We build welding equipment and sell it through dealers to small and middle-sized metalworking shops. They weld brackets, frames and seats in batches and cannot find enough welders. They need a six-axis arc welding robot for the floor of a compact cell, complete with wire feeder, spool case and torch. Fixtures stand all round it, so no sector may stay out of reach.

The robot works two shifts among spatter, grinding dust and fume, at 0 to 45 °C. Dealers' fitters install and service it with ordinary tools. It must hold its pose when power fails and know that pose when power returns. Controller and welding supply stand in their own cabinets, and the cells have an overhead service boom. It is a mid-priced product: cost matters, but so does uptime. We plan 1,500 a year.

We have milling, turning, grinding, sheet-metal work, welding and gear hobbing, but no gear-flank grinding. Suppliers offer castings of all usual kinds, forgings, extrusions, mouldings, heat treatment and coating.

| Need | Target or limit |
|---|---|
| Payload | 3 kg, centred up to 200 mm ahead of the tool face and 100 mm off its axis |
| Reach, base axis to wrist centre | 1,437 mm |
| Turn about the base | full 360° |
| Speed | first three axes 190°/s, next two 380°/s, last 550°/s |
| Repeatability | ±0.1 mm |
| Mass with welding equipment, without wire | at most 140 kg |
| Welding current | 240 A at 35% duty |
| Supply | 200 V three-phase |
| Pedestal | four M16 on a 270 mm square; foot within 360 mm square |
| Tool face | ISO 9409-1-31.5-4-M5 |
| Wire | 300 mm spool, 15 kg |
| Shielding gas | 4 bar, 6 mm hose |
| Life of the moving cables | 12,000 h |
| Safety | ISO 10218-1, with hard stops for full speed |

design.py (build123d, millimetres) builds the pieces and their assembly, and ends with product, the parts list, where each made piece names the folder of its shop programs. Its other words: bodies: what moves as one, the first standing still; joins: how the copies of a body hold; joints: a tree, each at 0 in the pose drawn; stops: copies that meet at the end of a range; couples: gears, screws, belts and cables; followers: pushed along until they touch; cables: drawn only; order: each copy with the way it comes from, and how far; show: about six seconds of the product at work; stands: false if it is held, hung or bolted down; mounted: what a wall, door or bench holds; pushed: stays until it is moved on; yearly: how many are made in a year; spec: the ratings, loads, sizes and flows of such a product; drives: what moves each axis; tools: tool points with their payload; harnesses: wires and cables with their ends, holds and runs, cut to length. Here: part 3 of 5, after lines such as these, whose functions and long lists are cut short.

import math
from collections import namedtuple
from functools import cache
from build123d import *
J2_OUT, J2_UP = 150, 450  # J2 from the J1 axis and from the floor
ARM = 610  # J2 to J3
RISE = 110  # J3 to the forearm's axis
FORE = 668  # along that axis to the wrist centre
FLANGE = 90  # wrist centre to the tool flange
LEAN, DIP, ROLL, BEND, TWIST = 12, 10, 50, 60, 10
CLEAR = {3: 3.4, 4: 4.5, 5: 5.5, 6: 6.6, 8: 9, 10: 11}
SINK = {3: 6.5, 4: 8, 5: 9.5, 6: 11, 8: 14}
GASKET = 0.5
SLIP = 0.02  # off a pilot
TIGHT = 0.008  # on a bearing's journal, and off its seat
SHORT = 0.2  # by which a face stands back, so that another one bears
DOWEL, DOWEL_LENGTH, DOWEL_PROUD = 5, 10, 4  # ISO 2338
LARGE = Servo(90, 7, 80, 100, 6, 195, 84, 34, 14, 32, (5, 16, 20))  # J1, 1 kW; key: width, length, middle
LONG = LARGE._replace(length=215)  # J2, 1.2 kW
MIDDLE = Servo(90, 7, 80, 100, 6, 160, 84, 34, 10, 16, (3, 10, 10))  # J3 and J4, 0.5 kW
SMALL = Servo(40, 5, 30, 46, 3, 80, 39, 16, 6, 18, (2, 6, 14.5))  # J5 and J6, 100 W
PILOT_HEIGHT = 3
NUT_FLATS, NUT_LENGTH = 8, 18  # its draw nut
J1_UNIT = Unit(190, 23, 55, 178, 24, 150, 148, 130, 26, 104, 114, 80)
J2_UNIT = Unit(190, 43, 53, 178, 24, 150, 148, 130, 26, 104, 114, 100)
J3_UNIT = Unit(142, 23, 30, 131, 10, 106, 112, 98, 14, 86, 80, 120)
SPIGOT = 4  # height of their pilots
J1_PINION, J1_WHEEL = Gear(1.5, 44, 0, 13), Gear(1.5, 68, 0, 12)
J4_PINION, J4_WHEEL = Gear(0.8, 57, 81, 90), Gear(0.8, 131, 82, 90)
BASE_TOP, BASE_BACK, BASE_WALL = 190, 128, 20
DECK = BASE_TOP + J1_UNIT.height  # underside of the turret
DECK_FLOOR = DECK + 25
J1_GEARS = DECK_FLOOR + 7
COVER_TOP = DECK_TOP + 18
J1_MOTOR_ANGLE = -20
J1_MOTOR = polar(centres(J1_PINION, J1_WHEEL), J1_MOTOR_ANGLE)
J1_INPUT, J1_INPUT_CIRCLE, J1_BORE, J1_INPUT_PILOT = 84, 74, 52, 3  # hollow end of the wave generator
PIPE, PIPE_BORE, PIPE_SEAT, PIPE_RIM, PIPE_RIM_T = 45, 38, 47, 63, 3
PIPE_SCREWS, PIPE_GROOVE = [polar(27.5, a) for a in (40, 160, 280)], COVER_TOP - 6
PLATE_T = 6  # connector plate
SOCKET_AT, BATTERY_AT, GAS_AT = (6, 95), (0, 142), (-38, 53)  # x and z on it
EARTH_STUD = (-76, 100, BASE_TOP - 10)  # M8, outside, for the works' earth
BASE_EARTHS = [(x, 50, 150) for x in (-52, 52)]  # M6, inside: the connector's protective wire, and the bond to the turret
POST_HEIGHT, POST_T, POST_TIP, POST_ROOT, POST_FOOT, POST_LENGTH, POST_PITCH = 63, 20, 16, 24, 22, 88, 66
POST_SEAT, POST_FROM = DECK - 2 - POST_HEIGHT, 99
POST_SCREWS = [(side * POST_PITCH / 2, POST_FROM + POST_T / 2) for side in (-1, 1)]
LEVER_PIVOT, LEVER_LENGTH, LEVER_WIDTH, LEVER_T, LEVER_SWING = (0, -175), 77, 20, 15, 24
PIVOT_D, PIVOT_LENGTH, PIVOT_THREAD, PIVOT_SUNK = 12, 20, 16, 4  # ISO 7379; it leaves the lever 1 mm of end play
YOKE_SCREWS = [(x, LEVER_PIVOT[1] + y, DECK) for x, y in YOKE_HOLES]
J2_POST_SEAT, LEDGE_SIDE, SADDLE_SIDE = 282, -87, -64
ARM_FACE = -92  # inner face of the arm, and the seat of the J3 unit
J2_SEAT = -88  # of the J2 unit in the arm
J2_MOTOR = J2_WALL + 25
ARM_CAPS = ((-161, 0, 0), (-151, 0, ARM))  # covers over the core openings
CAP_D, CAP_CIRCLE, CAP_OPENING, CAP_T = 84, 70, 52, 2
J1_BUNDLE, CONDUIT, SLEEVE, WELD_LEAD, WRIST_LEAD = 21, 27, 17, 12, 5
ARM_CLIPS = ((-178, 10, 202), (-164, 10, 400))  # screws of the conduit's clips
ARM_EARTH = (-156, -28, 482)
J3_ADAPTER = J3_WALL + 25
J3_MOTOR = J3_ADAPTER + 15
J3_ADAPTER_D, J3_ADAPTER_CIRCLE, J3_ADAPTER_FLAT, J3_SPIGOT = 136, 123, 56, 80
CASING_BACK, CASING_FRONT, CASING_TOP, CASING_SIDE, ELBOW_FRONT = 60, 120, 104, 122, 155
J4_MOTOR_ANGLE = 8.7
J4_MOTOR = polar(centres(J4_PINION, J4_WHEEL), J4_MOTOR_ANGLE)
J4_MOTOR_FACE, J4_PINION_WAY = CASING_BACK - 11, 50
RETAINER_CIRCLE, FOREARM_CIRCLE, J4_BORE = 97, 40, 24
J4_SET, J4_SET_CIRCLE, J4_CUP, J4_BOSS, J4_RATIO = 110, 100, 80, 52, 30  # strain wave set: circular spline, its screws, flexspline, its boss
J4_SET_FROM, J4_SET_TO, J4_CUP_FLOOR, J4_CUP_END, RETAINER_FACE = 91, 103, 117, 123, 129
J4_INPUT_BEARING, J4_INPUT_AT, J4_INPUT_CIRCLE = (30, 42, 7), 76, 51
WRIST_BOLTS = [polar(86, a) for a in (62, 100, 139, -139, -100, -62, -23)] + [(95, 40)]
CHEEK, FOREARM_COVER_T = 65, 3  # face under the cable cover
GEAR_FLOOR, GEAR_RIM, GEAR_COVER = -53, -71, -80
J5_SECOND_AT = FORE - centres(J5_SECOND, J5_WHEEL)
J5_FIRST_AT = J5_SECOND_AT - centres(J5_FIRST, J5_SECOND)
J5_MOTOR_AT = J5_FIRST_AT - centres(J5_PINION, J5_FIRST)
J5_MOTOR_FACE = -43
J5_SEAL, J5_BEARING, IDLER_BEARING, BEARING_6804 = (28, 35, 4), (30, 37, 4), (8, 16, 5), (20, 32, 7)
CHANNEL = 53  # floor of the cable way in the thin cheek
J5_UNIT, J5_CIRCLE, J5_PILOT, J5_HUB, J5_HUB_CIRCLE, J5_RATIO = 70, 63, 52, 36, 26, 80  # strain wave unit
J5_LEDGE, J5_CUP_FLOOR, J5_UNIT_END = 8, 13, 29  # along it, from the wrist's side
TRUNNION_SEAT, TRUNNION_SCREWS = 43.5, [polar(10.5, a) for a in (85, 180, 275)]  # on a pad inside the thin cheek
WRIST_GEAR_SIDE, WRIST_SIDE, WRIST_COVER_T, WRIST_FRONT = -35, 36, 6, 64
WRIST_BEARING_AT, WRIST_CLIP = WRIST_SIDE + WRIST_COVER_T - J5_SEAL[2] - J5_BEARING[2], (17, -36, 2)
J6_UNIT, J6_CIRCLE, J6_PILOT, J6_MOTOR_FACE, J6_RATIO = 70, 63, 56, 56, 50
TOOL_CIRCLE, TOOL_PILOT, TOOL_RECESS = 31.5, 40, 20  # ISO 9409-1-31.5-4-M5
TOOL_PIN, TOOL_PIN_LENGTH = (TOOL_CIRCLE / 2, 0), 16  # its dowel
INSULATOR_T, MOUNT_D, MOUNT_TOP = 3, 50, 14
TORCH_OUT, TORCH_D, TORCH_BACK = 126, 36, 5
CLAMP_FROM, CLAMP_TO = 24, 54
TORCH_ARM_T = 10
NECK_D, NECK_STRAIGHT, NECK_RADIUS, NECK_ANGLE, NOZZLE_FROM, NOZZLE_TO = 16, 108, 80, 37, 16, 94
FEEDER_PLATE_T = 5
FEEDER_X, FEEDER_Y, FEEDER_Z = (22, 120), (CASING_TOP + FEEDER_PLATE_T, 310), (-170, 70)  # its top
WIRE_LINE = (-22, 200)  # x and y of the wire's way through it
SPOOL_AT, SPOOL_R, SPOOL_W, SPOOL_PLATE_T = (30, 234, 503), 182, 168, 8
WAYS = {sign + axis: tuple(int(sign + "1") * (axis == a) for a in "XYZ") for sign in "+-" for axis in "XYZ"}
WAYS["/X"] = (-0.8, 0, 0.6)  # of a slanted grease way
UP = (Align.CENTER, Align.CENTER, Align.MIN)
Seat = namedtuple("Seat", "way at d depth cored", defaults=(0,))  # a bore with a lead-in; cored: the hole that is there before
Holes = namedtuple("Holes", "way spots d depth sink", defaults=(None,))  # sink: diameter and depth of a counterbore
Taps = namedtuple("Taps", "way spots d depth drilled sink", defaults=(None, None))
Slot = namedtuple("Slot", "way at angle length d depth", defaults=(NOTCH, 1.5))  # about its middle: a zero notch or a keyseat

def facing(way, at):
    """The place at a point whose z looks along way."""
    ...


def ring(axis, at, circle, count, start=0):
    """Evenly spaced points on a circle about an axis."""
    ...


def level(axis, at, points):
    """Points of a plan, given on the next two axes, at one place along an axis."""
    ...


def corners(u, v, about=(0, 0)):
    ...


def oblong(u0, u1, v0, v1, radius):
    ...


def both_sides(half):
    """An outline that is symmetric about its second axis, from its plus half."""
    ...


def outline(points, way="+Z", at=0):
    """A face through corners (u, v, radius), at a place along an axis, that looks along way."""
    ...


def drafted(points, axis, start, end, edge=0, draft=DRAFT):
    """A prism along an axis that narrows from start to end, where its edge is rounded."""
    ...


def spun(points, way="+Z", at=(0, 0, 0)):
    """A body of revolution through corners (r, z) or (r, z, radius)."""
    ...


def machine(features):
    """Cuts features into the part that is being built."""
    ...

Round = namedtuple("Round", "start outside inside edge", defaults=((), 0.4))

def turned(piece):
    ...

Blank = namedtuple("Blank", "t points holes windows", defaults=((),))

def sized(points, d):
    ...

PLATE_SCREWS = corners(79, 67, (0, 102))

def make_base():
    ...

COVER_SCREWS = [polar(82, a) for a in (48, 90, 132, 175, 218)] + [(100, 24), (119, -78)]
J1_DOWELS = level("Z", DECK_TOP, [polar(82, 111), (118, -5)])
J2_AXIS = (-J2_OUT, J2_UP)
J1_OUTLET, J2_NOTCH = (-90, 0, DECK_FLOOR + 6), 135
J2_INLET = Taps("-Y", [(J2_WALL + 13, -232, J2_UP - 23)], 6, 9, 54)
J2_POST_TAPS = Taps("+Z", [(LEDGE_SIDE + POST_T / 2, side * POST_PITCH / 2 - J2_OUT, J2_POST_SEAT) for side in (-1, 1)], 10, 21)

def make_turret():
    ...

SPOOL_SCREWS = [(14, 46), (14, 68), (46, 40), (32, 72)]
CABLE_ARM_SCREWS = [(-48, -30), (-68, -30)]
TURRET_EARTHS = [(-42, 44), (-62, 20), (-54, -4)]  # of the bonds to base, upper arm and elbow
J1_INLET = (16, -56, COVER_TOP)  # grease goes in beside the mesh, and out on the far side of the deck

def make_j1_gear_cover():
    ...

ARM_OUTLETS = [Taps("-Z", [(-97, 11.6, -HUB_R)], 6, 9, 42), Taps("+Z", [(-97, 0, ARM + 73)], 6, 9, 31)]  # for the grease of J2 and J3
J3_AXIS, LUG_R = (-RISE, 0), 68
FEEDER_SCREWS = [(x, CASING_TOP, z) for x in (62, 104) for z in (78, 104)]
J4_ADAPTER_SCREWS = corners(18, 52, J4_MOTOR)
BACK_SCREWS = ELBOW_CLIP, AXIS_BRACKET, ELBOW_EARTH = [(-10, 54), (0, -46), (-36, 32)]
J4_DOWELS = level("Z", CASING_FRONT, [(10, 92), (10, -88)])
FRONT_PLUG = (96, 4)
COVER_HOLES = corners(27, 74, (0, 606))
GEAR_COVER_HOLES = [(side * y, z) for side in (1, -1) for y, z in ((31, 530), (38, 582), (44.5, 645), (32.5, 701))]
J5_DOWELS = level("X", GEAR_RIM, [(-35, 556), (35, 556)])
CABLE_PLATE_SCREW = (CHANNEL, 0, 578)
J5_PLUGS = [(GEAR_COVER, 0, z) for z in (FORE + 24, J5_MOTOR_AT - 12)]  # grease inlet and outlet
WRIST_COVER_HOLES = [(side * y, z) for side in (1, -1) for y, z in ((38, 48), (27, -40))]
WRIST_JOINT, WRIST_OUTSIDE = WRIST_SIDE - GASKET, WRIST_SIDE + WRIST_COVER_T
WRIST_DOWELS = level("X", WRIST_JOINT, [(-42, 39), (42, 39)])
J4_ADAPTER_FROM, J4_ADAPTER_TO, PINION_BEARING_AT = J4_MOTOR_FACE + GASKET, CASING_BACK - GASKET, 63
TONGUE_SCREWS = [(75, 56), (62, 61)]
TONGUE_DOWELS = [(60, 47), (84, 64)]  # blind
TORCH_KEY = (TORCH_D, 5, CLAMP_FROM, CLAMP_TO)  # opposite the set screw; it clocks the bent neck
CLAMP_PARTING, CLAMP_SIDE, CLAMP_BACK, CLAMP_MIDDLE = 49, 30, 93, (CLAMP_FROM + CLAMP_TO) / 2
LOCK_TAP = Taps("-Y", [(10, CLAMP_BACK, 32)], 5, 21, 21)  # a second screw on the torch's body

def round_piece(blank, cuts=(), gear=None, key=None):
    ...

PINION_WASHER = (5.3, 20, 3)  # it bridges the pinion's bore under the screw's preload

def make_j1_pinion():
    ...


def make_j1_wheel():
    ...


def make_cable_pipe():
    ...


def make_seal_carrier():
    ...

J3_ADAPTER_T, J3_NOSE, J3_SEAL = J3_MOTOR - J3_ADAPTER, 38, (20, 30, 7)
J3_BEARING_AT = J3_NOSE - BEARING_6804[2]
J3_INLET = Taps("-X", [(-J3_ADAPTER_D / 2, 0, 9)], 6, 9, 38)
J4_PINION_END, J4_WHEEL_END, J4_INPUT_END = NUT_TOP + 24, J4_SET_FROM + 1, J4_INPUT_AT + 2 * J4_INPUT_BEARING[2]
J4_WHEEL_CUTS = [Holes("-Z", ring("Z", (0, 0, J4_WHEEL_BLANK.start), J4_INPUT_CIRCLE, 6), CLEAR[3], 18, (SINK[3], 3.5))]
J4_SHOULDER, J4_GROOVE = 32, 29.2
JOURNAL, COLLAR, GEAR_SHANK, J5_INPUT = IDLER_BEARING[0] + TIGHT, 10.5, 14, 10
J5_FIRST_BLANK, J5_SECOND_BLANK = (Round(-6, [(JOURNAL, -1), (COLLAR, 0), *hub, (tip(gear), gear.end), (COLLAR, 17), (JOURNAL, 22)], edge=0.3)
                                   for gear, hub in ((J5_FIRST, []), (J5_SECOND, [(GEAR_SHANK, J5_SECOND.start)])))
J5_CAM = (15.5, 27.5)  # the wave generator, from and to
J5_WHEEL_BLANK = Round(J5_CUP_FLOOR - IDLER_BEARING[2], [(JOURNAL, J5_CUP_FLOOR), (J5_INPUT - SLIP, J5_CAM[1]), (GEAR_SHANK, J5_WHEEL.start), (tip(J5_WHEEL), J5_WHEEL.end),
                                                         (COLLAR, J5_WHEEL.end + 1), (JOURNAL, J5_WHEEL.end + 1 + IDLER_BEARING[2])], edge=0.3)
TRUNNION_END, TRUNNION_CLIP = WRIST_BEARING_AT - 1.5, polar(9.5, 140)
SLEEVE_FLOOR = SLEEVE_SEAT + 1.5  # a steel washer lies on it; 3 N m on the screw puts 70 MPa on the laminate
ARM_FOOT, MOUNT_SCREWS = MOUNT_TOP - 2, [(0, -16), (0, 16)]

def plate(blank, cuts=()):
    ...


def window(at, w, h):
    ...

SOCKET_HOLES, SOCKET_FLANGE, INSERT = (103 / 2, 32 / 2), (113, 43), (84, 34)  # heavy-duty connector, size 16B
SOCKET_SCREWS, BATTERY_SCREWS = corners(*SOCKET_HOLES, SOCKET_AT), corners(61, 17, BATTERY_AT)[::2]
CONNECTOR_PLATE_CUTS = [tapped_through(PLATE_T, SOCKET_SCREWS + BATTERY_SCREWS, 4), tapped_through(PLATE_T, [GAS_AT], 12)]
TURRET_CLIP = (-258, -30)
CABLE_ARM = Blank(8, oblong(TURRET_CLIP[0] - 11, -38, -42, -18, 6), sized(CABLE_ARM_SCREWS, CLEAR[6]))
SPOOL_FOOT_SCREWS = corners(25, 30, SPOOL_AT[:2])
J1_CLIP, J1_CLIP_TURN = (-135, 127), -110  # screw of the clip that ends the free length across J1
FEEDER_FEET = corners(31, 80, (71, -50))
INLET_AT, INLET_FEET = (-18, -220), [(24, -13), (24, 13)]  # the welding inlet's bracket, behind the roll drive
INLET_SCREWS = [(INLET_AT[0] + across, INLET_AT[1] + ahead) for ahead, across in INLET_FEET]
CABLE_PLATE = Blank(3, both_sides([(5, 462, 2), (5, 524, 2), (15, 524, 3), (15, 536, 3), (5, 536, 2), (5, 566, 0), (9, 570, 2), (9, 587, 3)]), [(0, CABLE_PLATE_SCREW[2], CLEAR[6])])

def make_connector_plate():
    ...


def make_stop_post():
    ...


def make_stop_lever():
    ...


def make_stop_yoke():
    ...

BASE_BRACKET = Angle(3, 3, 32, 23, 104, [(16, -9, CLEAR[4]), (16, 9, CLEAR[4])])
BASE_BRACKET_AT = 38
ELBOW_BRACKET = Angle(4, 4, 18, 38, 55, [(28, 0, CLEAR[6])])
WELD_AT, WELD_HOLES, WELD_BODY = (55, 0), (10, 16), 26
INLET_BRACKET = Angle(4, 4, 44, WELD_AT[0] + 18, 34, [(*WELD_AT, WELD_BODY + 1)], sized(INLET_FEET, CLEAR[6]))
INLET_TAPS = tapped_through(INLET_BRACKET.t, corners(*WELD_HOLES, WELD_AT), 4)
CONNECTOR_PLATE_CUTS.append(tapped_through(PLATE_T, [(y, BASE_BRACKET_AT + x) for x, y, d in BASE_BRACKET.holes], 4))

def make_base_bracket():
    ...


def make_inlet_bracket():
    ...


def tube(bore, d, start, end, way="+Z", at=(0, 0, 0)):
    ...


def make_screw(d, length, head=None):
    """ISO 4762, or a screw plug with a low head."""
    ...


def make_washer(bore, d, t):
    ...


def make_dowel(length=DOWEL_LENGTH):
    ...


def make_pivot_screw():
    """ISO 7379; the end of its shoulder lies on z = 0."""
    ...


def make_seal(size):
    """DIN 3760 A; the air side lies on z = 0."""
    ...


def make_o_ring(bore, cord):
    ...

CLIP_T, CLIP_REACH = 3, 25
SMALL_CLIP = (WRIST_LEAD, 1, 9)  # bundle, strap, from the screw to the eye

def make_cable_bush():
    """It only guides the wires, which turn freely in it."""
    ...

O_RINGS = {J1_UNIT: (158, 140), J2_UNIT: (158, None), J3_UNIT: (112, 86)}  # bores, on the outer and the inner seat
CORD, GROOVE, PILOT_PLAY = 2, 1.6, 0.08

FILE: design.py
def unit_taps(unit):
    return Taps("+Z", ring("Z", (0, 0, unit.height), unit.inner_circle, unit.inner_count), 5, 18)


def make_unit_outer(unit):
    """Outer ring of the crossed roller bearing, with the flexspline."""
    pilot, race, cup, seal = (unit.outer_pilot - PILOT_PLAY) / 2, unit.inner / 2 + 0.05, unit.spline / 2, O_RINGS[unit][0]
    with BuildPart() as outer:
        add(spun([(pilot - 6, -SPIGOT), (pilot, -SPIGOT, 0.8), (pilot, 0), (unit.outer / 2, 0), (unit.outer / 2, unit.flange, 1), (race, unit.flange), (race, 4),
                  (cup, 4), (cup, unit.height - 6), (cup - 1.2, unit.height - 6), (cup - 1.2, 2), (pilot - 6, 2)]))
        if unit is J1_UNIT:
            add(tube(2 * race, 166, unit.flange, unit.height - 7))
            add(tube(PIPE + 0.4, 2 * pilot - 8, -SPIGOT, 0))
        add(tube(seal - 0.6, seal + 2 * CORD + 0.8, 0, GROOVE), mode=Mode.SUBTRACT)
        machine([Holes("+Z", ring("Z", (0, 0, unit.flange), unit.outer_circle, unit.outer_count), CLEAR[5], unit.flange)])
    return outer.part


def make_unit_inner(unit):
    """Inner ring, with the circular spline."""
    pilot, teeth, top, seal = (unit.inner_pilot - PILOT_PLAY) / 2, unit.spline / 2 + 0.3, unit.height, O_RINGS[unit][1]
    mouth = min(teeth - 0.3, J1_INPUT / 2 + 0.05)
    with BuildPart() as inner:
        add(spun([(teeth, 4.05), (unit.inner / 2, 4.05), (unit.inner / 2, top), (pilot, top), (pilot, top + SPIGOT, 0.8), (mouth, top + SPIGOT), (mouth, top - 5), (teeth, top - 5)]))
        if seal:
            add(tube(seal - 0.6, seal + 2 * CORD + 0.8, top - GROOVE, top), mode=Mode.SUBTRACT)
        machine([unit_taps(unit)])
    return inner.part


J1_INPUT_TOP = J1_GEARS - BASE_TOP
J1_INPUT_TAPS = Taps("+Z", ring("Z", (0, 0, J1_INPUT_TOP), J1_INPUT_CIRCLE, 6), 4, 10)
J2_SHAFT_END, J2_WEB = J2_MOTOR - J2_SEAT - LARGE.shaft_length, 9
J3_NUT_END = J3_MOTOR - ARM_FACE - MIDDLE.shaft_length - NUT_LENGTH


def make_j1_wave_generator():
    steps = [(62, 27), (J1_UNIT.spline - 2.5, 47), (J1_INPUT, J1_INPUT_TOP), (62 - SLIP, J1_INPUT_TOP + J1_INPUT_PILOT)]
    return round_piece(Round(0.05, steps, [(J1_BORE, J1_INPUT_TOP + J1_INPUT_PILOT)]), [J1_INPUT_TAPS])


def make_j2_wave_generator():
    top = J2_MOTOR - J2_SEAT - PILOT_HEIGHT - 1
    blank = Round(25, [(J2_UNIT.spline - 2.5, 45), (25, top)], [(16, J2_SHAFT_END - J2_WEB), (CLEAR[5], J2_SHAFT_END), (LARGE.shaft, top)])
    return round_piece(blank, key=(LARGE.shaft, LARGE.key[0], top - 26, top))


def make_j3_wave_generator():
    top, seat = J3_MOTOR - ARM_FACE - 4.5, J3_MOTOR - ARM_FACE - J3_NOSE
    blank = Round(8, [(J3_UNIT.spline - 2.5, 23), (23, seat), (BEARING_6804[0] + TIGHT, seat + BEARING_6804[2]), (J3_SEAL[0] - SLIP, top)],
                  [(16, J3_NUT_END - 8), (CLEAR[4], J3_NUT_END), (MIDDLE.shaft, top)])
    return round_piece(blank, key=(MIDDLE.shaft, MIDDLE.key[0], top - 12, top))


J4_INPUT_TAPS = Taps("-Z", ring("Z", (0, 0, J4_WHEEL_END), J4_INPUT_CIRCLE, 6), 3, 7)
J4_SET_SEAT, J5_UNIT_SEAT, J5_HUB_SEAT = J4_SET_FROM + 4.5, J5_UNIT_END - 3, J5_CUP_FLOOR - 3  # of their screws' heads


def make_j4_circular_spline():
    holes = Holes("-Z", ring("Z", (0, 0, J4_SET_FROM), J4_SET_CIRCLE, 12, 15), CLEAR[4], J4_SET_TO - J4_SET_FROM, (SINK[4], J4_SET_SEAT - J4_SET_FROM))
    return round_piece(Round(J4_SET_FROM, [(J4_SET - SLIP, J4_SET_TO)], [(J4_CUP + 0.6, J4_SET_TO)]), [holes])


def make_j4_flexspline():
    r, hub, bore = J4_CUP / 2, J4_BOSS / 2, (J4_SHOULDER + SLIP) / 2
    with BuildPart() as cup:
        add(spun([(r - 1, J4_SET_FROM), (r, J4_SET_FROM), (r, J4_CUP_END, 1.5), (bore, J4_CUP_END), (bore, J4_CUP_FLOOR), (hub, J4_CUP_FLOOR), (hub, J4_CUP_END - 1), (r - 1, J4_CUP_END - 1, 0.5)]))
        machine([Holes("-Z", ring("Z", (0, 0, J4_CUP_FLOOR), FOREARM_CIRCLE, 8), CLEAR[4], J4_CUP_END - J4_CUP_FLOOR)])
    return cup.part


def make_j4_wave_generator():
    return round_piece(Round(J4_INPUT_END, [(J4_INPUT_BEARING[1] - 2 * SLIP, J4_WHEEL_END), (J4_CUP - 2.1, J4_SET_TO - 1)], [(39, J4_SET_TO - 1)], 0.3), [J4_INPUT_TAPS])


def make_j5_unit_housing():
    """Circular spline, with the outer ring of the crossed roller bearing."""
    blank = Round(1.5, [(J5_PILOT - SLIP, J5_LEDGE), (J5_UNIT, J5_UNIT_END)], [(J5_HUB + 0.08, J5_CUP_FLOOR - 2), (51.6, J5_UNIT_END)])
    return round_piece(blank, [Holes("+Z", ring("Z", (0, 0, J5_UNIT_END), J5_CIRCLE, 12, 15), CLEAR[3], J5_UNIT_END - J5_LEDGE, (6, J5_UNIT_END - J5_UNIT_SEAT))])


def make_j5_flexspline():
    """With the output hub, which holds one bearing of the input shaft."""
    blank = Round(-2, [(J5_HUB - SLIP, J5_CUP_FLOOR - 1.95), (51, J5_CAM[1])])
    return round_piece(blank, [Holes("+Z", [(0, 0, J5_CAM[1])], 49, J5_CAM[1] - J5_CUP_FLOOR), Holes("+Z", [(0, 0, J5_CUP_FLOOR)], 13, IDLER_BEARING[2] + 1, IDLER_BEARING[1:]),
                               Holes("+Z", ring("Z", (0, 0, J5_CUP_FLOOR), J5_HUB_CIRCLE, 8), CLEAR[4], J5_CUP_FLOOR + 2, (7.5, J5_CUP_FLOOR - J5_HUB_SEAT))])


def make_j5_wave_generator():
    return round_piece(Round(J5_CAM[0], [(48.9, J5_CAM[1])], [(J5_INPUT, J5_CAM[1])]), key=(J5_INPUT, MIDDLE.key[0], *J5_CAM))


J6_MOTOR_TAPS = Taps("-Z", ring("Z", (0, 0, J6_MOTOR_FACE), SMALL.circle, 4, 45), 3, 8)
TOOL_TAPS = Taps("+Z", ring("Z", (0, 0, 0), TOOL_CIRCLE, 4, 45), 5, 8.5, 9)
J6_SCREW_SEAT = FLANGE - 8


def make_j6_unit_housing():
    with BuildPart() as housing:
        add(turned(Round(J6_MOTOR_FACE, [(J6_PILOT - SLIP, WRIST_FRONT), (J6_UNIT, FLANGE - 5), (54, FLANGE - 2)], [(SMALL.pilot, J6_MOTOR_FACE + 4), (TOOL_PILOT + 0.1, FLANGE - 2)])))
        machine([J6_MOTOR_TAPS, Holes("+Z", ring("Z", (0, 0, FLANGE - 5), J6_CIRCLE, 8, 22.5), CLEAR[3], 21, (6, 3)), Slot("+Z", (0, -24, FLANGE - 2), 90, 8)])
    return housing.part


def make_j6_unit_flange():
    with BuildPart() as flange:
        add(turned(Round(-29, [(36, -11), (TOOL_PILOT, 0)])))
        machine([TOOL_TAPS, Seat("+Z", (0, 0, 0), TOOL_RECESS, 4), Holes("+Z", [(*TOOL_PIN, 0)], DOWEL, 6), Holes("-Z", [(0, 0, -29)], 34, 17), Slot("+Z", (0, -TOOL_PILOT / 2, 0), 90, 2)])
    return flange.part


def make_j6_wave_generator():
    start, top = PILOT_HEIGHT + 3, SMALL.shaft_length
    return round_piece(Round(start, [(33.9, top)], [(SMALL.shaft, top)]), key=(SMALL.shaft, SMALL.key[0], start, top))


# ---- Main connector, welding inlet and battery box: z looks into the plate that carries them
LID_TAPS = Taps("-Z", [(x, 0, -5) for x in (-61, 61)], 4, 5, 5)
CELLS = [(x, 0) for x in (-40.5, -13.5, 13.5, 40.5)]


def make_main_socket():
    with BuildPart() as socket:
        extrude(outline(window((0, 0), *SOCKET_FLANGE)), -4)
        extrude(outline(window((0, 0), 93, SOCKET_FLANGE[1])), -28)
        with Locations(*[facing("+Y", (x, 0, -14)) for x in (-32, 32)]):
            Cylinder(3.5, 52)  # pins of the latches
        extrude(outline(window((0, 0), *INSERT)), -28, mode=Mode.SUBTRACT)
        machine([Holes("+Z", level("Z", 0, corners(*SOCKET_HOLES)), CLEAR[4], 4)])
    return socket.part


def make_main_insert():
    with BuildPart() as insert:
        extrude(outline(window((0, 0), *INSERT), "+Z", -18), 30)
    return insert.part


WELD_TERMINAL = 24


def make_weld_socket():
    """Its pin lies deep in an insulating shroud, and its cable clamp inside the body."""
    with BuildPart() as socket:
        extrude(outline(window((0, 0), 32, 42)), -4)
        add(spun([(0, -26), (5, -26, 2), (5, -6), (9, -6), (9, -34), (WELD_BODY / 2, -34, 1), (WELD_BODY / 2, WELD_TERMINAL, 2), (0, WELD_TERMINAL)]))
        machine([Holes("+Z", level("Z", 0, corners(*WELD_HOLES)), CLEAR[4], 4)])
    return socket.part


def make_battery_box():
    with BuildPart() as box:
        extrude(outline(window((0, 0), 132, 44)), -5)
        extrude(outline(window((0, 0), 112, 32)), 48)
        machine([Holes("-Z", level("Z", -5, CELLS), 26.4, 50), LID_TAPS, Holes("+Z", level("Z", 0, corners(61, 17)[::2]), CLEAR[4], 5)])
    return box.part


def make_battery_lid():
    return plate(Blank(4, both_sides([(52, -18, 3), (66, -6, 3), (66, 6, 3), (52, 18, 3)]), sized(LID_TAPS.spots, CLEAR[4])))


def make_cell():
    return turned(Round(0, [(26, 48.5), (7, 50)]))


# ---- Wire feeder: the motor lies in the case, the four-roll drive on an insulating board beside it
# The drive is at welding voltage. Its screws stand in insulating bushes, the motor turns it through a nylon pinion, and a guard covers it.
FEEDER_TAPS = Taps("-Y", [(x, FEEDER_Y[0], z) for x, z in FEEDER_FEET], 6, 8, 8)
BOARD_T, DRIVE_Z, PLUG_END = 4, (-140, 10), 200
BOARD_FACE, DRIVE_FACE = FEEDER_X[0] - BOARD_T, WIRE_LINE[0] + 10
BUSH_D, BUSH_RIM, BUSH_RIM_T = 9, 13, 3
GUARD_T, GUARD_BACK, GUARD_Y = 2, DRIVE_Z[0] - 22, (146, 284)
GUARD_TAPS = Taps("-X", level("X", BOARD_FACE, [(GUARD_Y[0] - 8, -125), (GUARD_Y[1] + 8, -15)]), 4, 9, 9)  # in brass inserts
COUPLING_TAPS = Taps("+Z", level("Z", FEEDER_Z[1], [(86, 172), (82, 135)]), 10, 9, 9)  # they stay shut with an air-cooled torch
GAS_TAP = Taps("-Z", [(45, 172, FEEDER_Z[0])], 12, 9, 9)
BOARD_TAPS = Taps("-X", level("X", FEEDER_X[0], corners(90, 112, (sum(FEEDER_Y) / 2 + 3, sum(FEEDER_Z) / 2))), 4, 10)
DRIVE_TAPS = Taps("-X", [(FEEDER_X[0], WIRE_LINE[1] + y, sum(DRIVE_Z) / 2 + z) for y, z in ((0, 0), (-38, -18), (-38, 18))], 6, 15)
FEEDER_SOCKET = (45, 135, FEEDER_Z[0] - 12)
HOOD_TAPS = Taps("+X", level("X", FEEDER_X[1], corners(88, 109, (sum(FEEDER_Y) / 2, sum(FEEDER_Z) / 2))), 4, 8, 8)
LUG_T, COUPLING = 3, 30
HOSE, UNION_ENDS, HOSE_DEPTH = 6, (-22, 16), 15  # push-in ends for 6 x 4 hose
LUG_TAP = Taps("-X", [(DRIVE_FACE, FEEDER_Y[0] + WELD_AT[0], DRIVE_Z[0] + 18)], 8, 14)


def make_feeder_case():
    with BuildPart() as case:
        add(drafted(oblong(*FEEDER_Y, *FEEDER_Z, 5), "X", *FEEDER_X, 3, 0))
        extrude(outline(oblong(FEEDER_Y[0] + 8, FEEDER_Y[1] - 2, FEEDER_Z[0] + 2, FEEDER_Z[1] - 2, 3), "+X", FEEDER_X[0]), FEEDER_X[1] - FEEDER_X[0] - 2, mode=Mode.SUBTRACT)
        for taps in (COUPLING_TAPS, GAS_TAP, HOOD_TAPS):
            for spot in taps.spots:
                add(tube(0, taps.d + 10, -taps.depth, 0, taps.way, spot))
        add(tube(0, 22, -13, 0, "-Z", FEEDER_SOCKET))
        for spot in BOARD_TAPS.spots:
            add(tube(0, 13, -14, 0, "-X", spot))
        machine([FEEDER_TAPS, BOARD_TAPS, HOOD_TAPS, COUPLING_TAPS, GAS_TAP])
    return case.part


def make_feeder_board():
    with BuildPart() as board:
        extrude(outline(oblong(FEEDER_Y[0] + 1, FEEDER_Y[1], *FEEDER_Z, 5), "-X", FEEDER_X[0]), BOARD_T)
        for spot in GUARD_TAPS.spots:
            add(tube(0, 10, -GUARD_TAPS.depth, 0, "-X", spot))
        machine([Holes("+X", BOARD_TAPS.spots, CLEAR[4], BOARD_T), Holes("+X", DRIVE_TAPS.spots, BUSH_D, BOARD_T), GUARD_TAPS])
    return board.part


def make_feeder_motor():
    with BuildPart() as motor:
        add(spun([(0, 0), (45, 0), (45, 28, 4), (32, 28), (32, 90, 5), (0, 90)], "+X", (FEEDER_X[0], WIRE_LINE[1] - 15, sum(DRIVE_Z) / 2)))
        machine([DRIVE_TAPS])
    return motor.part


def make_feeder_drive():
    x, y = WIRE_LINE
    with BuildPart() as drive:
        add(drafted(oblong(y - 48, y + 48, *DRIVE_Z, 8), "X", BOARD_FACE, DRIVE_FACE, 2, 0))
        for start in (DRIVE_Z[0], DRIVE_Z[1] - 30):
            extrude(outline(oblong(x - 22, x + 14, y - 24, y + 24, 8), "+Z", start), 30)
        for spot in level("X", DRIVE_FACE, corners(15.5, 21, (y, sum(DRIVE_Z) / 2))):
            add(tube(0, 30, 0, 16, "-X", spot))
        add(spun([(0, 0), (4, 0), (4, 14), (11, 14), (11, 38, 3), (0, 38)], "+Y", (x + 24, y + 40, -12)))  # pressure screw
        machine([LUG_TAP, Holes("+X", level("X", BOARD_FACE, [spot[1:] for spot in DRIVE_TAPS.spots]), BUSH_D, BOARD_FACE - DRIVE_FACE)])
        machine([Holes("+Z", [(x, y, DRIVE_Z[1])], 33, 16)])  # M33 x 2 of the Euro torch connector
    return drive.part


def make_feeder_bush():
    """It reaches through the drive into the board."""
    return turned(Round(DRIVE_FACE - FEEDER_X[0] + 0.5, [(BUSH_D - 0.1, 0), (BUSH_RIM, BUSH_RIM_T)], [(6.2, BUSH_RIM_T)], 0.2))


def guard_section(inset=0):
    (x, y), (low, high) = WIRE_LINE, GUARD_Y
    return [(BOARD_FACE, low + inset, 0), (BOARD_FACE, high - inset, 0), (x + 7 + inset, high - inset, 6 - inset), (x + 6 + inset, y + 48, 10 + inset),
            (x - 26 + inset, y + 28 - inset, 12 - inset), (x - 26 + inset, y - 28 + inset / 2, 12 - inset), (x - 6 + inset / 2, low + inset, 10 - inset)]


def make_feeder_guard():
    """It lifts off sideways: the wire conduit and the weld lead lie in slots too narrow for a finger."""
    with BuildPart() as guard:
        extrude(outline(guard_section(), "+Z", GUARD_BACK), DRIVE_Z[1] - GUARD_BACK)
        for x, y, z in GUARD_TAPS.spots:
            extrude(outline(window((y, z), 19, 16), "-X", x), GUARD_T)
        extrude(outline(guard_section(GUARD_T), "+Z", GUARD_BACK + GUARD_T), DRIVE_Z[1] - GUARD_BACK, mode=Mode.SUBTRACT)
        for x, y in (WIRE_LINE, (DRIVE_FACE - 6, LUG_TAP.spots[0][1])):
            machine([Slot("-Z", (x + 25, y, GUARD_BACK), 0, 50, WELD_LEAD - SHORT, GUARD_T)])
        machine([Holes("+X", GUARD_TAPS.spots, CLEAR[4], GUARD_T)])
    return guard.part


def make_guard_end():
    """The torch plug holds it on the drive."""
    return plate(Blank(GUARD_T, guard_section(), [(*WIRE_LINE, 33.4)]))


def make_hose_coupling():
    return turned(Round(-8, [(10, 0), (22, 8), (19, 24), (16, COUPLING)], [(5, COUPLING)], 0.8))


def make_gas_union():
    inner, outer = UNION_ENDS
    with BuildPart() as union:
        with BuildSketch():
            RegularPolygon(8.5, 6, major_radius=False)
            Circle(5, mode=Mode.SUBTRACT)
        extrude(amount=5)
        add(turned(Round(inner, [(10, -8), (12, 0), (13, outer)], [(HOSE, inner + HOSE_DEPTH), (4, outer - HOSE_DEPTH), (HOSE, outer)], 0.3)))
    return union.part

def make_torch_plug():
    length = PLUG_END - DRIVE_Z[1] - GUARD_T
    return spun([(0, -14), (16.5, -14), (16.5, 0), (28, 0, 4), (28, 32, 4), (24, 36), (22, length - 30), (24, length - 26), (24, length, 3), (0, length)])


# ---- Torch, about its body's axis
def make_torch_body():
    with BuildPart() as body:
        add(turned(Round(TORCH_BACK, [(TORCH_D + 2, CLAMP_FROM), (TORCH_D - SLIP, CLAMP_TO + 1)])))
        with BuildSketch(Plane(facing("-X", (0, 0, CLAMP_MIDDLE)))):
            SlotOverall(20, TORCH_KEY[1] - SLIP, rotation=90)
        extrude(amount=TORCH_D / 2 + 2)  # its key
    return body.part


NECK_END = Pos(0, -NECK_RADIUS, NECK_STRAIGHT) * Rot(NECK_ANGLE, 0, 0) * Pos(0, NECK_RADIUS, 0)


def make_torch_neck():
    with BuildPart() as neck:
        add(spun([(0, CLAMP_TO + 1), (17, CLAMP_TO + 1), (17, CLAMP_TO + 4), (12, CLAMP_TO + 6), (NECK_D / 2, CLAMP_TO + 6), (NECK_D / 2, NECK_STRAIGHT), (0, NECK_STRAIGHT)]))
        with BuildSketch(Plane.XY.offset(CLAMP_TO + 6)):
            RegularPolygon(9, 6, major_radius=False)
        extrude(amount=17)  # the neck's nut
        with BuildSketch(Plane.XY.offset(NECK_STRAIGHT)):
            Circle(NECK_D / 2)
        revolve(axis=Axis((0, -NECK_RADIUS, NECK_STRAIGHT), (1, 0, 0)), revolution_arc=NECK_ANGLE)
        with Locations(NECK_END):
            Cylinder(NECK_D / 2, NOZZLE_FROM, align=UP)
    return neck.part


def make_torch_nozzle():
    """Gas nozzle, with the contact tip in it."""
    return spun([(0, NOZZLE_FROM), (10.5, NOZZLE_FROM, 1), (10.5, NOZZLE_TO - 25), (8, NOZZLE_TO), (6.5, NOZZLE_TO), (8.5, NOZZLE_TO - 35), (3, NOZZLE_TO - 35), (3, NOZZLE_TO - 1), (0, NOZZLE_TO - 1)])


# ---- Spool case, about its axis x
SPOOL_FOOT = COVER_TOP + SPOOL_PLATE_T - SPOOL_AT[2]
SPOOL_TAPS = Taps("-Z", level("Z", SPOOL_FOOT, corners(25, 30)), 6, 14, 14)
SPOOL_OUTLET, NIPPLE = Taps("+Z", [(70, 122, 141)], 10, 9, 9), 16


def make_conduit_nipple():
    with BuildPart() as nipple:
        with BuildSketch():
            RegularPolygon(9.5, 6, major_radius=False)
        extrude(amount=8)
        add(turned(Round(-8, [(10, 0), (15, NIPPLE)], edge=0.8)))
        Hole(2)
    return nipple.part


def make_spool_case():
    r, w = SPOOL_R, SPOOL_W / 2
    with BuildPart() as case:
        add(spun([(0, -w), (r - 4, -w, 14), (r, -5), (r + 2, -5), (r + 2, -1), (r, 0), (r + 2, 1), (r + 2, 5), (r, 5), (r - 4, w, 14),
                  (104, w), (100, w - 2), (96, w), (60, w), (56, w - 3), (30, w - 3), (27, w), (0, w)], "+X"))  # with the seam of its halves, and rings in the lid
        add(spun([(25, 4 - w), (r - 8, 4 - w, 10), (r - 8, w - 7, 10), (25, w - 7)], "+X"), mode=Mode.SUBTRACT)
        extrude(outline(oblong(-36, 36, -42, 42, 6), "+Z", SPOOL_FOOT), 16)
        for turn in (42, 50, 58):  # ribs of the latch
            with Locations(Rot(turn, 0, 0) * Pos(0, 0, r)):
                Box(96, 7, 14)
        with Locations(Rot(50, 0, 0) * Pos(0, 0, r + 2)):
            Box(16, 64, 16)
        extrude(outline([(r - 6, -24, 0), (r + 54, 0, 4), (r - 6, 24, 0)], "+Y", -5), 10)  # lifting lug
        add(tube(0, 18, -25, 0, "+Z", SPOOL_OUTLET.spots[0]))
        extrude(outline([(124, 132, 0), (146, 132, 6), (r + 22, 50, 4), (r - 6, -10, 0), (r - 14, 68, 0)], "+X", w - 28), 25)  # hood of the outlet
        machine([SPOOL_TAPS, SPOOL_OUTLET])
    return case.part


# =====================================================================================================================
# Places
# =====================================================================================================================
GROUND = Location()
SHOULDER = Pos(0, *J2_AXIS) * Rot(-LEAN, 0, 0)
ELBOW = SHOULDER * Pos(0, 0, ARM) * Rot(90 + DIP + LEAN, 0, 0) * Pos(0, RISE, 0)
FOREARM = ELBOW * Rot(0, 0, ROLL)
WRIST = FOREARM * Pos(0, 0, FORE) * Rot(BEND, 0, 0)
TOOL = WRIST * Pos(0, 0, FLANGE) * Rot(0, 0, TWIST)
TORCH = TOOL * Pos(0, TORCH_OUT, 0)
PANEL = Pos(0, BASE_BACK + PLATE_T, 0) * Rot(90, 0, 0)


def at(frame, *point):
    return [round(v, 3) for v in (frame * Pos(*point)).position]


def along(frame, way):
    return [round(v, 6) for v in (frame * Pos(WAYS.get(way, way))).position - frame.position]


def up(z):
    return Pos(0, 0, z)


def turn(degrees):
    return Rot(0, 0, degrees)


def gap_toward(degrees, gear):
    return turn(degrees + 180 / gear.teeth)


J1_AT, J2_AT, J3_AT = up(BASE_TOP), SHOULDER * facing("+X", (J2_SEAT, 0, 0)), SHOULDER * facing("+X", (ARM_FACE, 0, ARM))
J2_INNER, J3_INNER = facing("+X", (J2_SEAT, *J2_AXIS)), ELBOW * facing("+X", (ARM_FACE, *J3_AXIS))
J4_DRIVE = ELBOW * Pos(*J4_MOTOR)
J4_INPUT = ELBOW * gap_toward(J4_MOTOR_ANGLE, J4_WHEEL)
J5_AT, J5_OUTPUT = FOREARM * facing("-X", (WRIST_GEAR_SIDE, 0, FORE)), WRIST * facing("-X", (WRIST_GEAR_SIDE, 0, 0))
J5_FIRST_PLACE, J5_SECOND_PLACE = (FOREARM * facing("-X", (GEAR_FLOOR - 1, 0, z)) for z in (J5_FIRST_AT, J5_SECOND_AT))
IDLER_BEARINGS = [place * up(z) for place, blank in ((J5_FIRST_PLACE, J5_FIRST_BLANK), (J5_SECOND_PLACE, J5_SECOND_BLANK), (J5_AT, J5_WHEEL_BLANK))
                  for z in (blank.start, blank.outside[-1][1] - IDLER_BEARING[2])]
TRUNNION = FOREARM * facing("+X", (0, 0, FORE))
LEVER = Pos(*LEVER_PIVOT, DECK + PIVOT_SUNK - PIVOT_LENGTH)
POSTS = [Pos(0, POST_FROM + POST_T, POST_SEAT) * Rot(90, 0, 0), facing("+X", (LEDGE_SIDE, -J2_OUT, J2_POST_SEAT))]
INLET = ELBOW * Pos(INLET_AT[0], FEEDER_Y[0], INLET_AT[1]) * turn(90)

MOTORS = {  # size, place, and how far the rotor stands turned
    "J1": (LARGE, facing("-Z", (*J1_MOTOR, COVER_TOP)) * turn(90), 90 - J1_MOTOR_ANGLE),
    "J2": (LONG, facing("-X", (J2_MOTOR, *J2_AXIS)), 0),
    "J3": (MIDDLE, ELBOW * facing("-X", (J3_MOTOR, *J3_AXIS)), 0),
    "J4": (MIDDLE, J4_DRIVE * up(J4_MOTOR_FACE) * turn(90), 90 + J4_MOTOR_ANGLE),
    "J5": (SMALL, FOREARM * facing("-X", (J5_MOTOR_FACE, 0, J5_MOTOR_AT)), -90),
    "J6": (SMALL, WRIST * up(J6_MOTOR_FACE), 0),
}
MOTOR = {axis: place for axis, (_, place, _) in MOTORS.items()}
ROTOR = {axis: place * turn(degrees) for axis, (_, place, degrees) in MOTORS.items()}


def on_motors(size, piece, places=MOTOR):
    return [places[axis] * piece for axis in MOTORS if MOTORS[axis][0] is size]


def copies(piece, places):
    return [place * piece for place in places]


def motor_screws(axis, length, body):
    size = MOTORS[axis][0]
    return size.screw, length, body, MOTOR[axis], "-Z", ring("Z", (0, 0, -size.plate), size.circle, 4, 45)


UNIONS = [PANEL * facing("-Z", (*GAS_AT, 0)), ELBOW * facing("-Z", GAS_TAP.spots[0])]
NIPPLE_PLACE = Pos(SPOOL_AT) * Pos(SPOOL_OUTLET.spots[0])
COUPLINGS = [ELBOW * Pos(spot) for spot in COUPLING_TAPS.spots]
DRIVE_SCREWS = level("X", DRIVE_FACE, [spot[1:] for spot in DRIVE_TAPS.spots])
WASHER_T, RING_T = 1.6, 1.5  # the second: of a ring terminal
# Class 12.9, set with threadlocker. Plugs, screws that reach into a grease bath, and its joint faces that have no gasket or O-ring
# take anaerobic sealant. Neither is drawn or listed as a join
SCREWS = {  # thread, length, body, frame, the way the head looks, where it bears
    "J1 base bolt": (5, 35, "base", J1_AT, "+Z", ring("Z", (0, 0, J1_UNIT.flange), J1_UNIT.outer_circle, J1_UNIT.outer_count)),
    "J1 turret bolt": (5, 35, "turret", GROUND, "+Z", ring("Z", (0, 0, DECK_FLOOR), J1_UNIT.inner_circle, J1_UNIT.inner_count)),
    "J1 wheel screw": (4, 16, "J1 input", gap_toward(J1_MOTOR_ANGLE, J1_WHEEL), "+Z", ring("Z", (0, 0, J1_GEARS + 7.5), J1_INPUT_CIRCLE, 6)),
    "J1 pinion screw": (5, 12, "J1 rotor", ROTOR["J1"], "+Z", [(0, 0, COVER_TOP - J1_GEARS + PINION_WASHER[2])]),
    "J1 cover screw": (6, 20, "turret", GROUND, "+Z", level("Z", COVER_TOP - 7, COVER_SCREWS)),
    "Cable pipe screw": (3, 10, "turret", GROUND, "+Z", level("Z", COVER_TOP + PIPE_RIM_T, PIPE_SCREWS)),
    "J1 motor screw": motor_screws("J1", 16, "turret"),
    "J2 arm bolt": (5, 55, "upper arm", J2_AT, "+Z", ring("Z", (0, 0, J2_UNIT.flange), J2_UNIT.outer_circle, J2_UNIT.outer_count)),
    "J2 turret bolt": (5, 35, "turret", GROUND, "+X", ring("X", (J2_MOTOR, *J2_AXIS), J2_UNIT.inner_circle, J2_UNIT.inner_count)),
    "J2 motor screw": motor_screws("J2", 16, "turret"),
    "J2 centre screw": (5, 16, "J2 rotor", J2_INNER, "-Z", [(0, 0, J2_SHAFT_END - J2_WEB)]),
    "Arm cover screw": (4, 10, "upper arm", SHOULDER, "-X", [spot for x, y, z in ARM_CAPS for spot in ring("X", (x - GASKET - CAP_T, y, z), CAP_CIRCLE, 4, 45)]),
    "J3 arm bolt": (5, 35, "upper arm", J3_AT, "+Z", ring("Z", (0, 0, J3_UNIT.flange), J3_UNIT.outer_circle, J3_UNIT.outer_count)),
    "J3 casing bolt": (5, 35, "elbow", ELBOW, "+X", ring("X", (J3_ADAPTER - 6, *J3_AXIS), J3_UNIT.inner_circle, J3_UNIT.inner_count)),
    "J3 adapter screw": (5, 20, "elbow", MOTOR["J3"], "-Z", ring("Z", (0, 0, GASKET + 5.5), J3_ADAPTER_CIRCLE, 5, 90)),
    "J3 motor screw": motor_screws("J3", 16, "elbow"),
    "J3 centre screw": (4, 16, "J3 rotor", J3_INNER, "-Z", [(0, 0, J3_NUT_END - 9)]),
    "Wrist unit bolt": (5, 90, "elbow", ELBOW, "+Z", level("Z", ELBOW_FRONT, WRIST_BOLTS)),
    "Retainer screw": (5, 35, "elbow", ELBOW, "+Z", ring("Z", (0, 0, ELBOW_FRONT - 3), RETAINER_CIRCLE, 6, 30)),
    "J4 hub screw": (4, 50, "forearm", FOREARM, "-Z", ring("Z", (0, 0, J4_CUP_FLOOR), FOREARM_CIRCLE, 8)),
    "J4 spline screw": (4, 16, "elbow", ELBOW, "-Z", ring("Z", (0, 0, J4_SET_SEAT), J4_SET_CIRCLE, 12, 15)),
    "J4 wheel screw": (3, 20, "J4 input", J4_INPUT * up(J4_WHEEL_CUTS[0].sink[1]), "-Z", J4_WHEEL_CUTS[0].spots),
    "J4 adapter screw": (6, 20, "elbow", ELBOW, "-Z", level("Z", J4_ADAPTER_FROM - WASHER_T, J4_ADAPTER_SCREWS)),
    "J4 motor screw": motor_screws("J4", 16, "elbow"),
    "J4 centre screw": (4, 30, "J4 rotor", J4_DRIVE, "+Z", [(0, 0, J4_PINION_END)]),
    "J5 motor screw": motor_screws("J5", 12, "forearm"),
    "J5 unit screw": (3, 25, "forearm", J5_AT, "+Z", ring("Z", (0, 0, J5_UNIT_SEAT), J5_CIRCLE, 12, 15)),
    "J5 hub screw": (4, 20, "wrist", J5_OUTPUT, "+Z", ring("Z", (0, 0, J5_HUB_SEAT), J5_HUB_CIRCLE, 8)),
    "Trunnion screw": (3, 12, "forearm", TRUNNION, "+Z", level("Z", CHANNEL - 3.5, TRUNNION_SCREWS)),
    "Trunnion clip screw": (3, 8, "forearm", TRUNNION, "-Z", [(*TRUNNION_CLIP, TRUNNION_END - SMALL_CLIP[1])]),
    "Wrist clip screw": (3, 8, "wrist", WRIST * Pos(SMALL_CLIP[1], 0, 0), "+X", [WRIST_CLIP]),
    "J5 cover screw": (3, 12, "forearm", FOREARM, "-X", level("X", GEAR_COVER + 3.5, GEAR_COVER_HOLES)),
    "Forearm cover screw": (4, 10, "forearm", FOREARM, "+X", level("X", CHEEK + GASKET + FOREARM_COVER_T, COVER_HOLES)),
    "Cable plate screw": (6, 10, "forearm", FOREARM * Pos(CABLE_PLATE.t, 0, 0), "+X", [CABLE_PLATE_SCREW]),
    "Wrist cover screw": (4, 10, "wrist", WRIST, "+X", level("X", WRIST_OUTSIDE - 3.5, WRIST_COVER_HOLES)),
    "J6 motor screw": motor_screws("J6", 10, "wrist"),
    "J6 unit screw": (3, 25, "wrist", WRIST, "+Z", ring("Z", (0, 0, J6_SCREW_SEAT), J6_CIRCLE, 8, 22.5)),
    "Flange screw": (5, 16, "flange", TOOL, "+Z", ring("Z", (0, 0, SLEEVE_FLOOR + 1), TOOL_CIRCLE, 4, 45)),
    "Torch arm screw": (5, 12, "flange", TOOL, "-Z", level("Z", INSULATOR_T + 5.5, MOUNT_SCREWS)),
    "Tongue screw": (5, 16, "flange", TOOL, "+X", level("X", TORCH_ARM_T / 2 - 5, TONGUE_SCREWS)),
    "Torch lock screw": (5, 20, "flange", TOOL * Pos(0, -3.1, 0), "-Y", LOCK_TAP.spots),
    "Connector plate screw": (6, 16, "base", PANEL, "-Z", level("Z", 0, PLATE_SCREWS)),
    "Socket screw": (4, 10, "base", PANEL, "-Z", level("Z", -4, SOCKET_SCREWS) + level("Z", -5, BATTERY_SCREWS)),
    "Battery lid screw": (4, 8, "base", PANEL * Pos(*BATTERY_AT, -4), "-Z", LID_TAPS.spots),
    "Earth stud": (8, 16, "base", up(WASHER_T), "+Z", [EARTH_STUD]),
    "Base earth screw": (6, 10, "base", up(-RING_T), "-Z", BASE_EARTHS),
    "Turret earth screw": (6, 10, "turret", up(RING_T), "+Z", level("Z", COVER_TOP, TURRET_EARTHS)),
    "Arm earth screw": (6, 10, "upper arm", SHOULDER * Pos(-RING_T, 0, 0), "-X", [ARM_EARTH]),
    "Elbow earth screw": (6, 10, "elbow", ELBOW * up(-RING_T), "-Z", [(*ELBOW_EARTH, CASING_BACK)]),
    "Base bracket screw": (4, 8, "base", PANEL * up(BASE_BRACKET.t), "+Z", CONNECTOR_PLATE_CUTS[-1].spots),
    "Cable arm screw": (6, 16, "turret", GROUND, "+Z", level("Z", COVER_TOP + CABLE_ARM.t, CABLE_ARM_SCREWS)),
    "Turret clip screw": (6, 10, "turret", GROUND, "+Z", [(*TURRET_CLIP, COVER_TOP + CABLE_ARM.t + CLIP_T)]),
    "Inlet bracket screw": (6, 10, "elbow", ELBOW, "+Y", [(x, FEEDER_Y[0] + INLET_BRACKET.t, z) for x, z in INLET_SCREWS]),
    "Inlet screw": (4, 8, "elbow", INLET * up(-INLET_BRACKET.t - 4), "-Z", INLET_TAPS.spots),
    "Arm clip screw": (6, 12, "upper arm", SHOULDER * Pos(-CLIP_T, 0, 0), "-X", ARM_CLIPS),
    "Elbow clip screw": (6, 12, "elbow", ELBOW, "-Z", [(*ELBOW_CLIP, CASING_BACK - CLIP_T)]),
    "Elbow bracket screw": (6, 12, "elbow", ELBOW, "-Z", [(*AXIS_BRACKET, CASING_BACK - ELBOW_BRACKET.t)]),
    "Feeder plate screw": (6, 16, "elbow", ELBOW * Pos(0, FEEDER_PLATE_T, 0), "+Y", FEEDER_SCREWS),
    "Feeder screw": (6, 12, "elbow", ELBOW * Pos(0, -FEEDER_PLATE_T, 0), "-Y", FEEDER_TAPS.spots),
    "Feeder wall screw": (4, 12, "elbow", ELBOW * Pos(-BOARD_T, 0, 0), "-X", BOARD_TAPS.spots),
    "Feeder hood screw": (4, 8, "elbow", ELBOW, "+X", HOOD_TAPS.spots),
    "Roll drive screw": (6, 50, "elbow", ELBOW * Pos(-BUSH_RIM_T, 0, 0), "-X", DRIVE_SCREWS),
    "Feeder guard screw": (4, 10, "elbow", ELBOW * Pos(-GUARD_T, 0, 0), "-X", GUARD_TAPS.spots),
    "Feeder lug screw": (8, 16, "elbow", ELBOW * Pos(-LUG_T, 0, 0), "-X", LUG_TAP.spots),
    "J1 clip screw": (6, 10, "turret", GROUND, "+Z", [(*J1_CLIP, COVER_TOP + SPOOL_PLATE_T + CLIP_T)]),
    "Stop post screw": (10, 40, "base", GROUND, "+Z", level("Z", POST_SEAT + POST_FOOT, POST_SCREWS)),
    "Stop yoke screw": (10, 30, "turret", up(-LEVER_T), "-Z", YOKE_SCREWS),
    "J2 post screw": (10, 40, "turret", up(POST_FOOT), "+Z", J2_POST_TAPS.spots),
    "Spool plate screw": (6, 16, "turret", GROUND, "+Z", level("Z", COVER_TOP + SPOOL_PLATE_T, SPOOL_SCREWS)),
    "Spool case screw": (6, 20, "turret", GROUND, "-Z", level("Z", COVER_TOP, SPOOL_FOOT_SCREWS)),
}


def screws(name):
    d, length, _, frame, way, spots = SCREWS[name]
    return [frame * facing(way, spot) * make_screw(d, length) for spot in spots]


CLIPS = [Pos(*TURRET_CLIP, COVER_TOP + CABLE_ARM.t), *[SHOULDER * facing("-X", spot) * turn(180) for spot in ARM_CLIPS]]
SLEEVE_CLIP = ELBOW * facing("-Z", (*ELBOW_CLIP, CASING_BACK)) * turn(-90)
LOOP_CLIP = Pos(*J1_CLIP, COVER_TOP + SPOOL_PLATE_T) * turn(J1_CLIP_TURN)
LEAD_CLIPS = [WRIST * facing("+X", WRIST_CLIP), TRUNNION * facing("-Z", (*TRUNNION_CLIP, TRUNNION_END)) * turn(-85)]
CAPS = [SHOULDER * facing("-X", spot) for spot in ARM_CAPS]
SMALL_BEARINGS = [J4_DRIVE * up(PINION_BEARING_AT), MOTOR["J3"] * up(J3_BEARING_AT)]
J4_INPUT_BEARINGS = [ELBOW * up(J4_INPUT_AT + k * J4_INPUT_BEARING[2]) for k in (0, 1)]
DOWELS = [frame * facing(way, spot) * up(DOWEL_PROUD - DOWEL_LENGTH)
          for frame, way, spots in ((GROUND, "+Z", J1_DOWELS), (ELBOW, "+Z", J4_DOWELS), (FOREARM, "-X", J5_DOWELS), (WRIST, "+X", WRIST_DOWELS),
                                    (TOOL, "+X", level("X", -TORCH_ARM_T / 2, TONGUE_DOWELS)), (TOOL, "-Z", [(0, 0, ARM_FOOT)])) for spot in spots]
GREASE_PLUGS = [ELBOW * Pos(*FRONT_PLUG, ELBOW_FRONT), *[FOREARM * facing("-X", spot) * up(-1) for spot in J5_PLUGS], Pos(J1_INLET), facing("-X", J1_OUTLET) * up(-1)]
PORT_PLUGS = [frame * facing(port.way, port.spots[0]) * up(-1) for frame, port in zip((GROUND, SHOULDER, SHOULDER, MOTOR["J3"]), (J2_INLET, *ARM_OUTLETS, J3_INLET))]
MOTOR_SEAL, PIPE_SEAL = (25, 40, 7), (PIPE, 62, 8)

if __name__ == "__main__":
    assembly = Compound(children=[
        GROUND * make_base(),  # Base-1
        PANEL * make_connector_plate(),  # Connector plate-1
        PANEL * Pos(*SOCKET_AT) * make_main_socket(),  # Main socket-1
        PANEL * Pos(*SOCKET_AT) * make_main_insert(),  # Main insert-1
        INLET * make_inlet_bracket(),  # Inlet bracket-1
        INLET * Pos(*WELD_AT) * make_weld_socket(),  # Weld socket-1
        Pos(EARTH_STUD) * make_washer(8.4, 16, WASHER_T),  # Earth washer-1
        PANEL * Pos(*BATTERY_AT) * make_battery_box(),  # Battery box-1
        PANEL * Pos(*BATTERY_AT, -9) * make_battery_lid(),  # Battery lid-1
        *copies(make_cell(), [PANEL * Pos(*BATTERY_AT) * Pos(*spot, -5) for spot in CELLS]),  # Backup cell
        PANEL * Pos(0, BASE_BRACKET_AT, PLATE_T) * turn(90) * make_base_bracket(),  # Base bracket-1
        J1_AT * make_unit_outer(J1_UNIT),  # J1 flexspline ring-1
        J1_AT * make_unit_inner(J1_UNIT),  # J1 circular spline-1
        J1_AT * gap_toward(J1_MOTOR_ANGLE, J1_WHEEL) * make_j1_wave_generator(),  # J1 wave generator-1
        GROUND * make_turret(),  # Turret-1
        *copies(make_stop_post(), POSTS),  # Stop post
        LEVER * make_stop_lever(),  # Stop lever-1
        facing("-Z", (*LEVER_PIVOT, DECK + PIVOT_SUNK)) * make_pivot_screw(),  # Pivot screw-1
        Pos(*LEVER_PIVOT, DECK - LEVER_T) * make_stop_yoke(),  # Stop yoke-1
        up(J1_GEARS) * gap_toward(J1_MOTOR_ANGLE, J1_WHEEL) * make_j1_wheel(),  # J1 wheel-1
        up(J1_GEARS + J1_INPUT_PILOT) * make_seal(PIPE_SEAL),  # Pipe seal-1
        ROTOR["J1"] * facing("-Z", (0, 0, COVER_TOP - J1_GEARS)) * make_j1_pinion(),  # J1 pinion-1
        ROTOR["J1"] * up(COVER_TOP - J1_GEARS) * make_washer(*PINION_WASHER),  # Pinion washer-1
        GROUND * make_j1_gear_cover(),  # J1 gear cover-1
        *copies(make_dowel(), DOWELS),  # Dowel
        MOTOR["J1"] * make_seal_carrier(),  # Seal carrier-1
        MOTOR["J1"] * up(10.5) * make_o_ring(69, CORD),  # O ring 69-1
        GROUND * make_cable_pipe(),  # Cable pipe-1
        up(PIPE_GROOVE) * make_o_ring(44, CORD),  # O ring 44-1
        up(COVER_TOP + PIPE_RIM_T) * make_cable_bush(),  # Cable bush-1
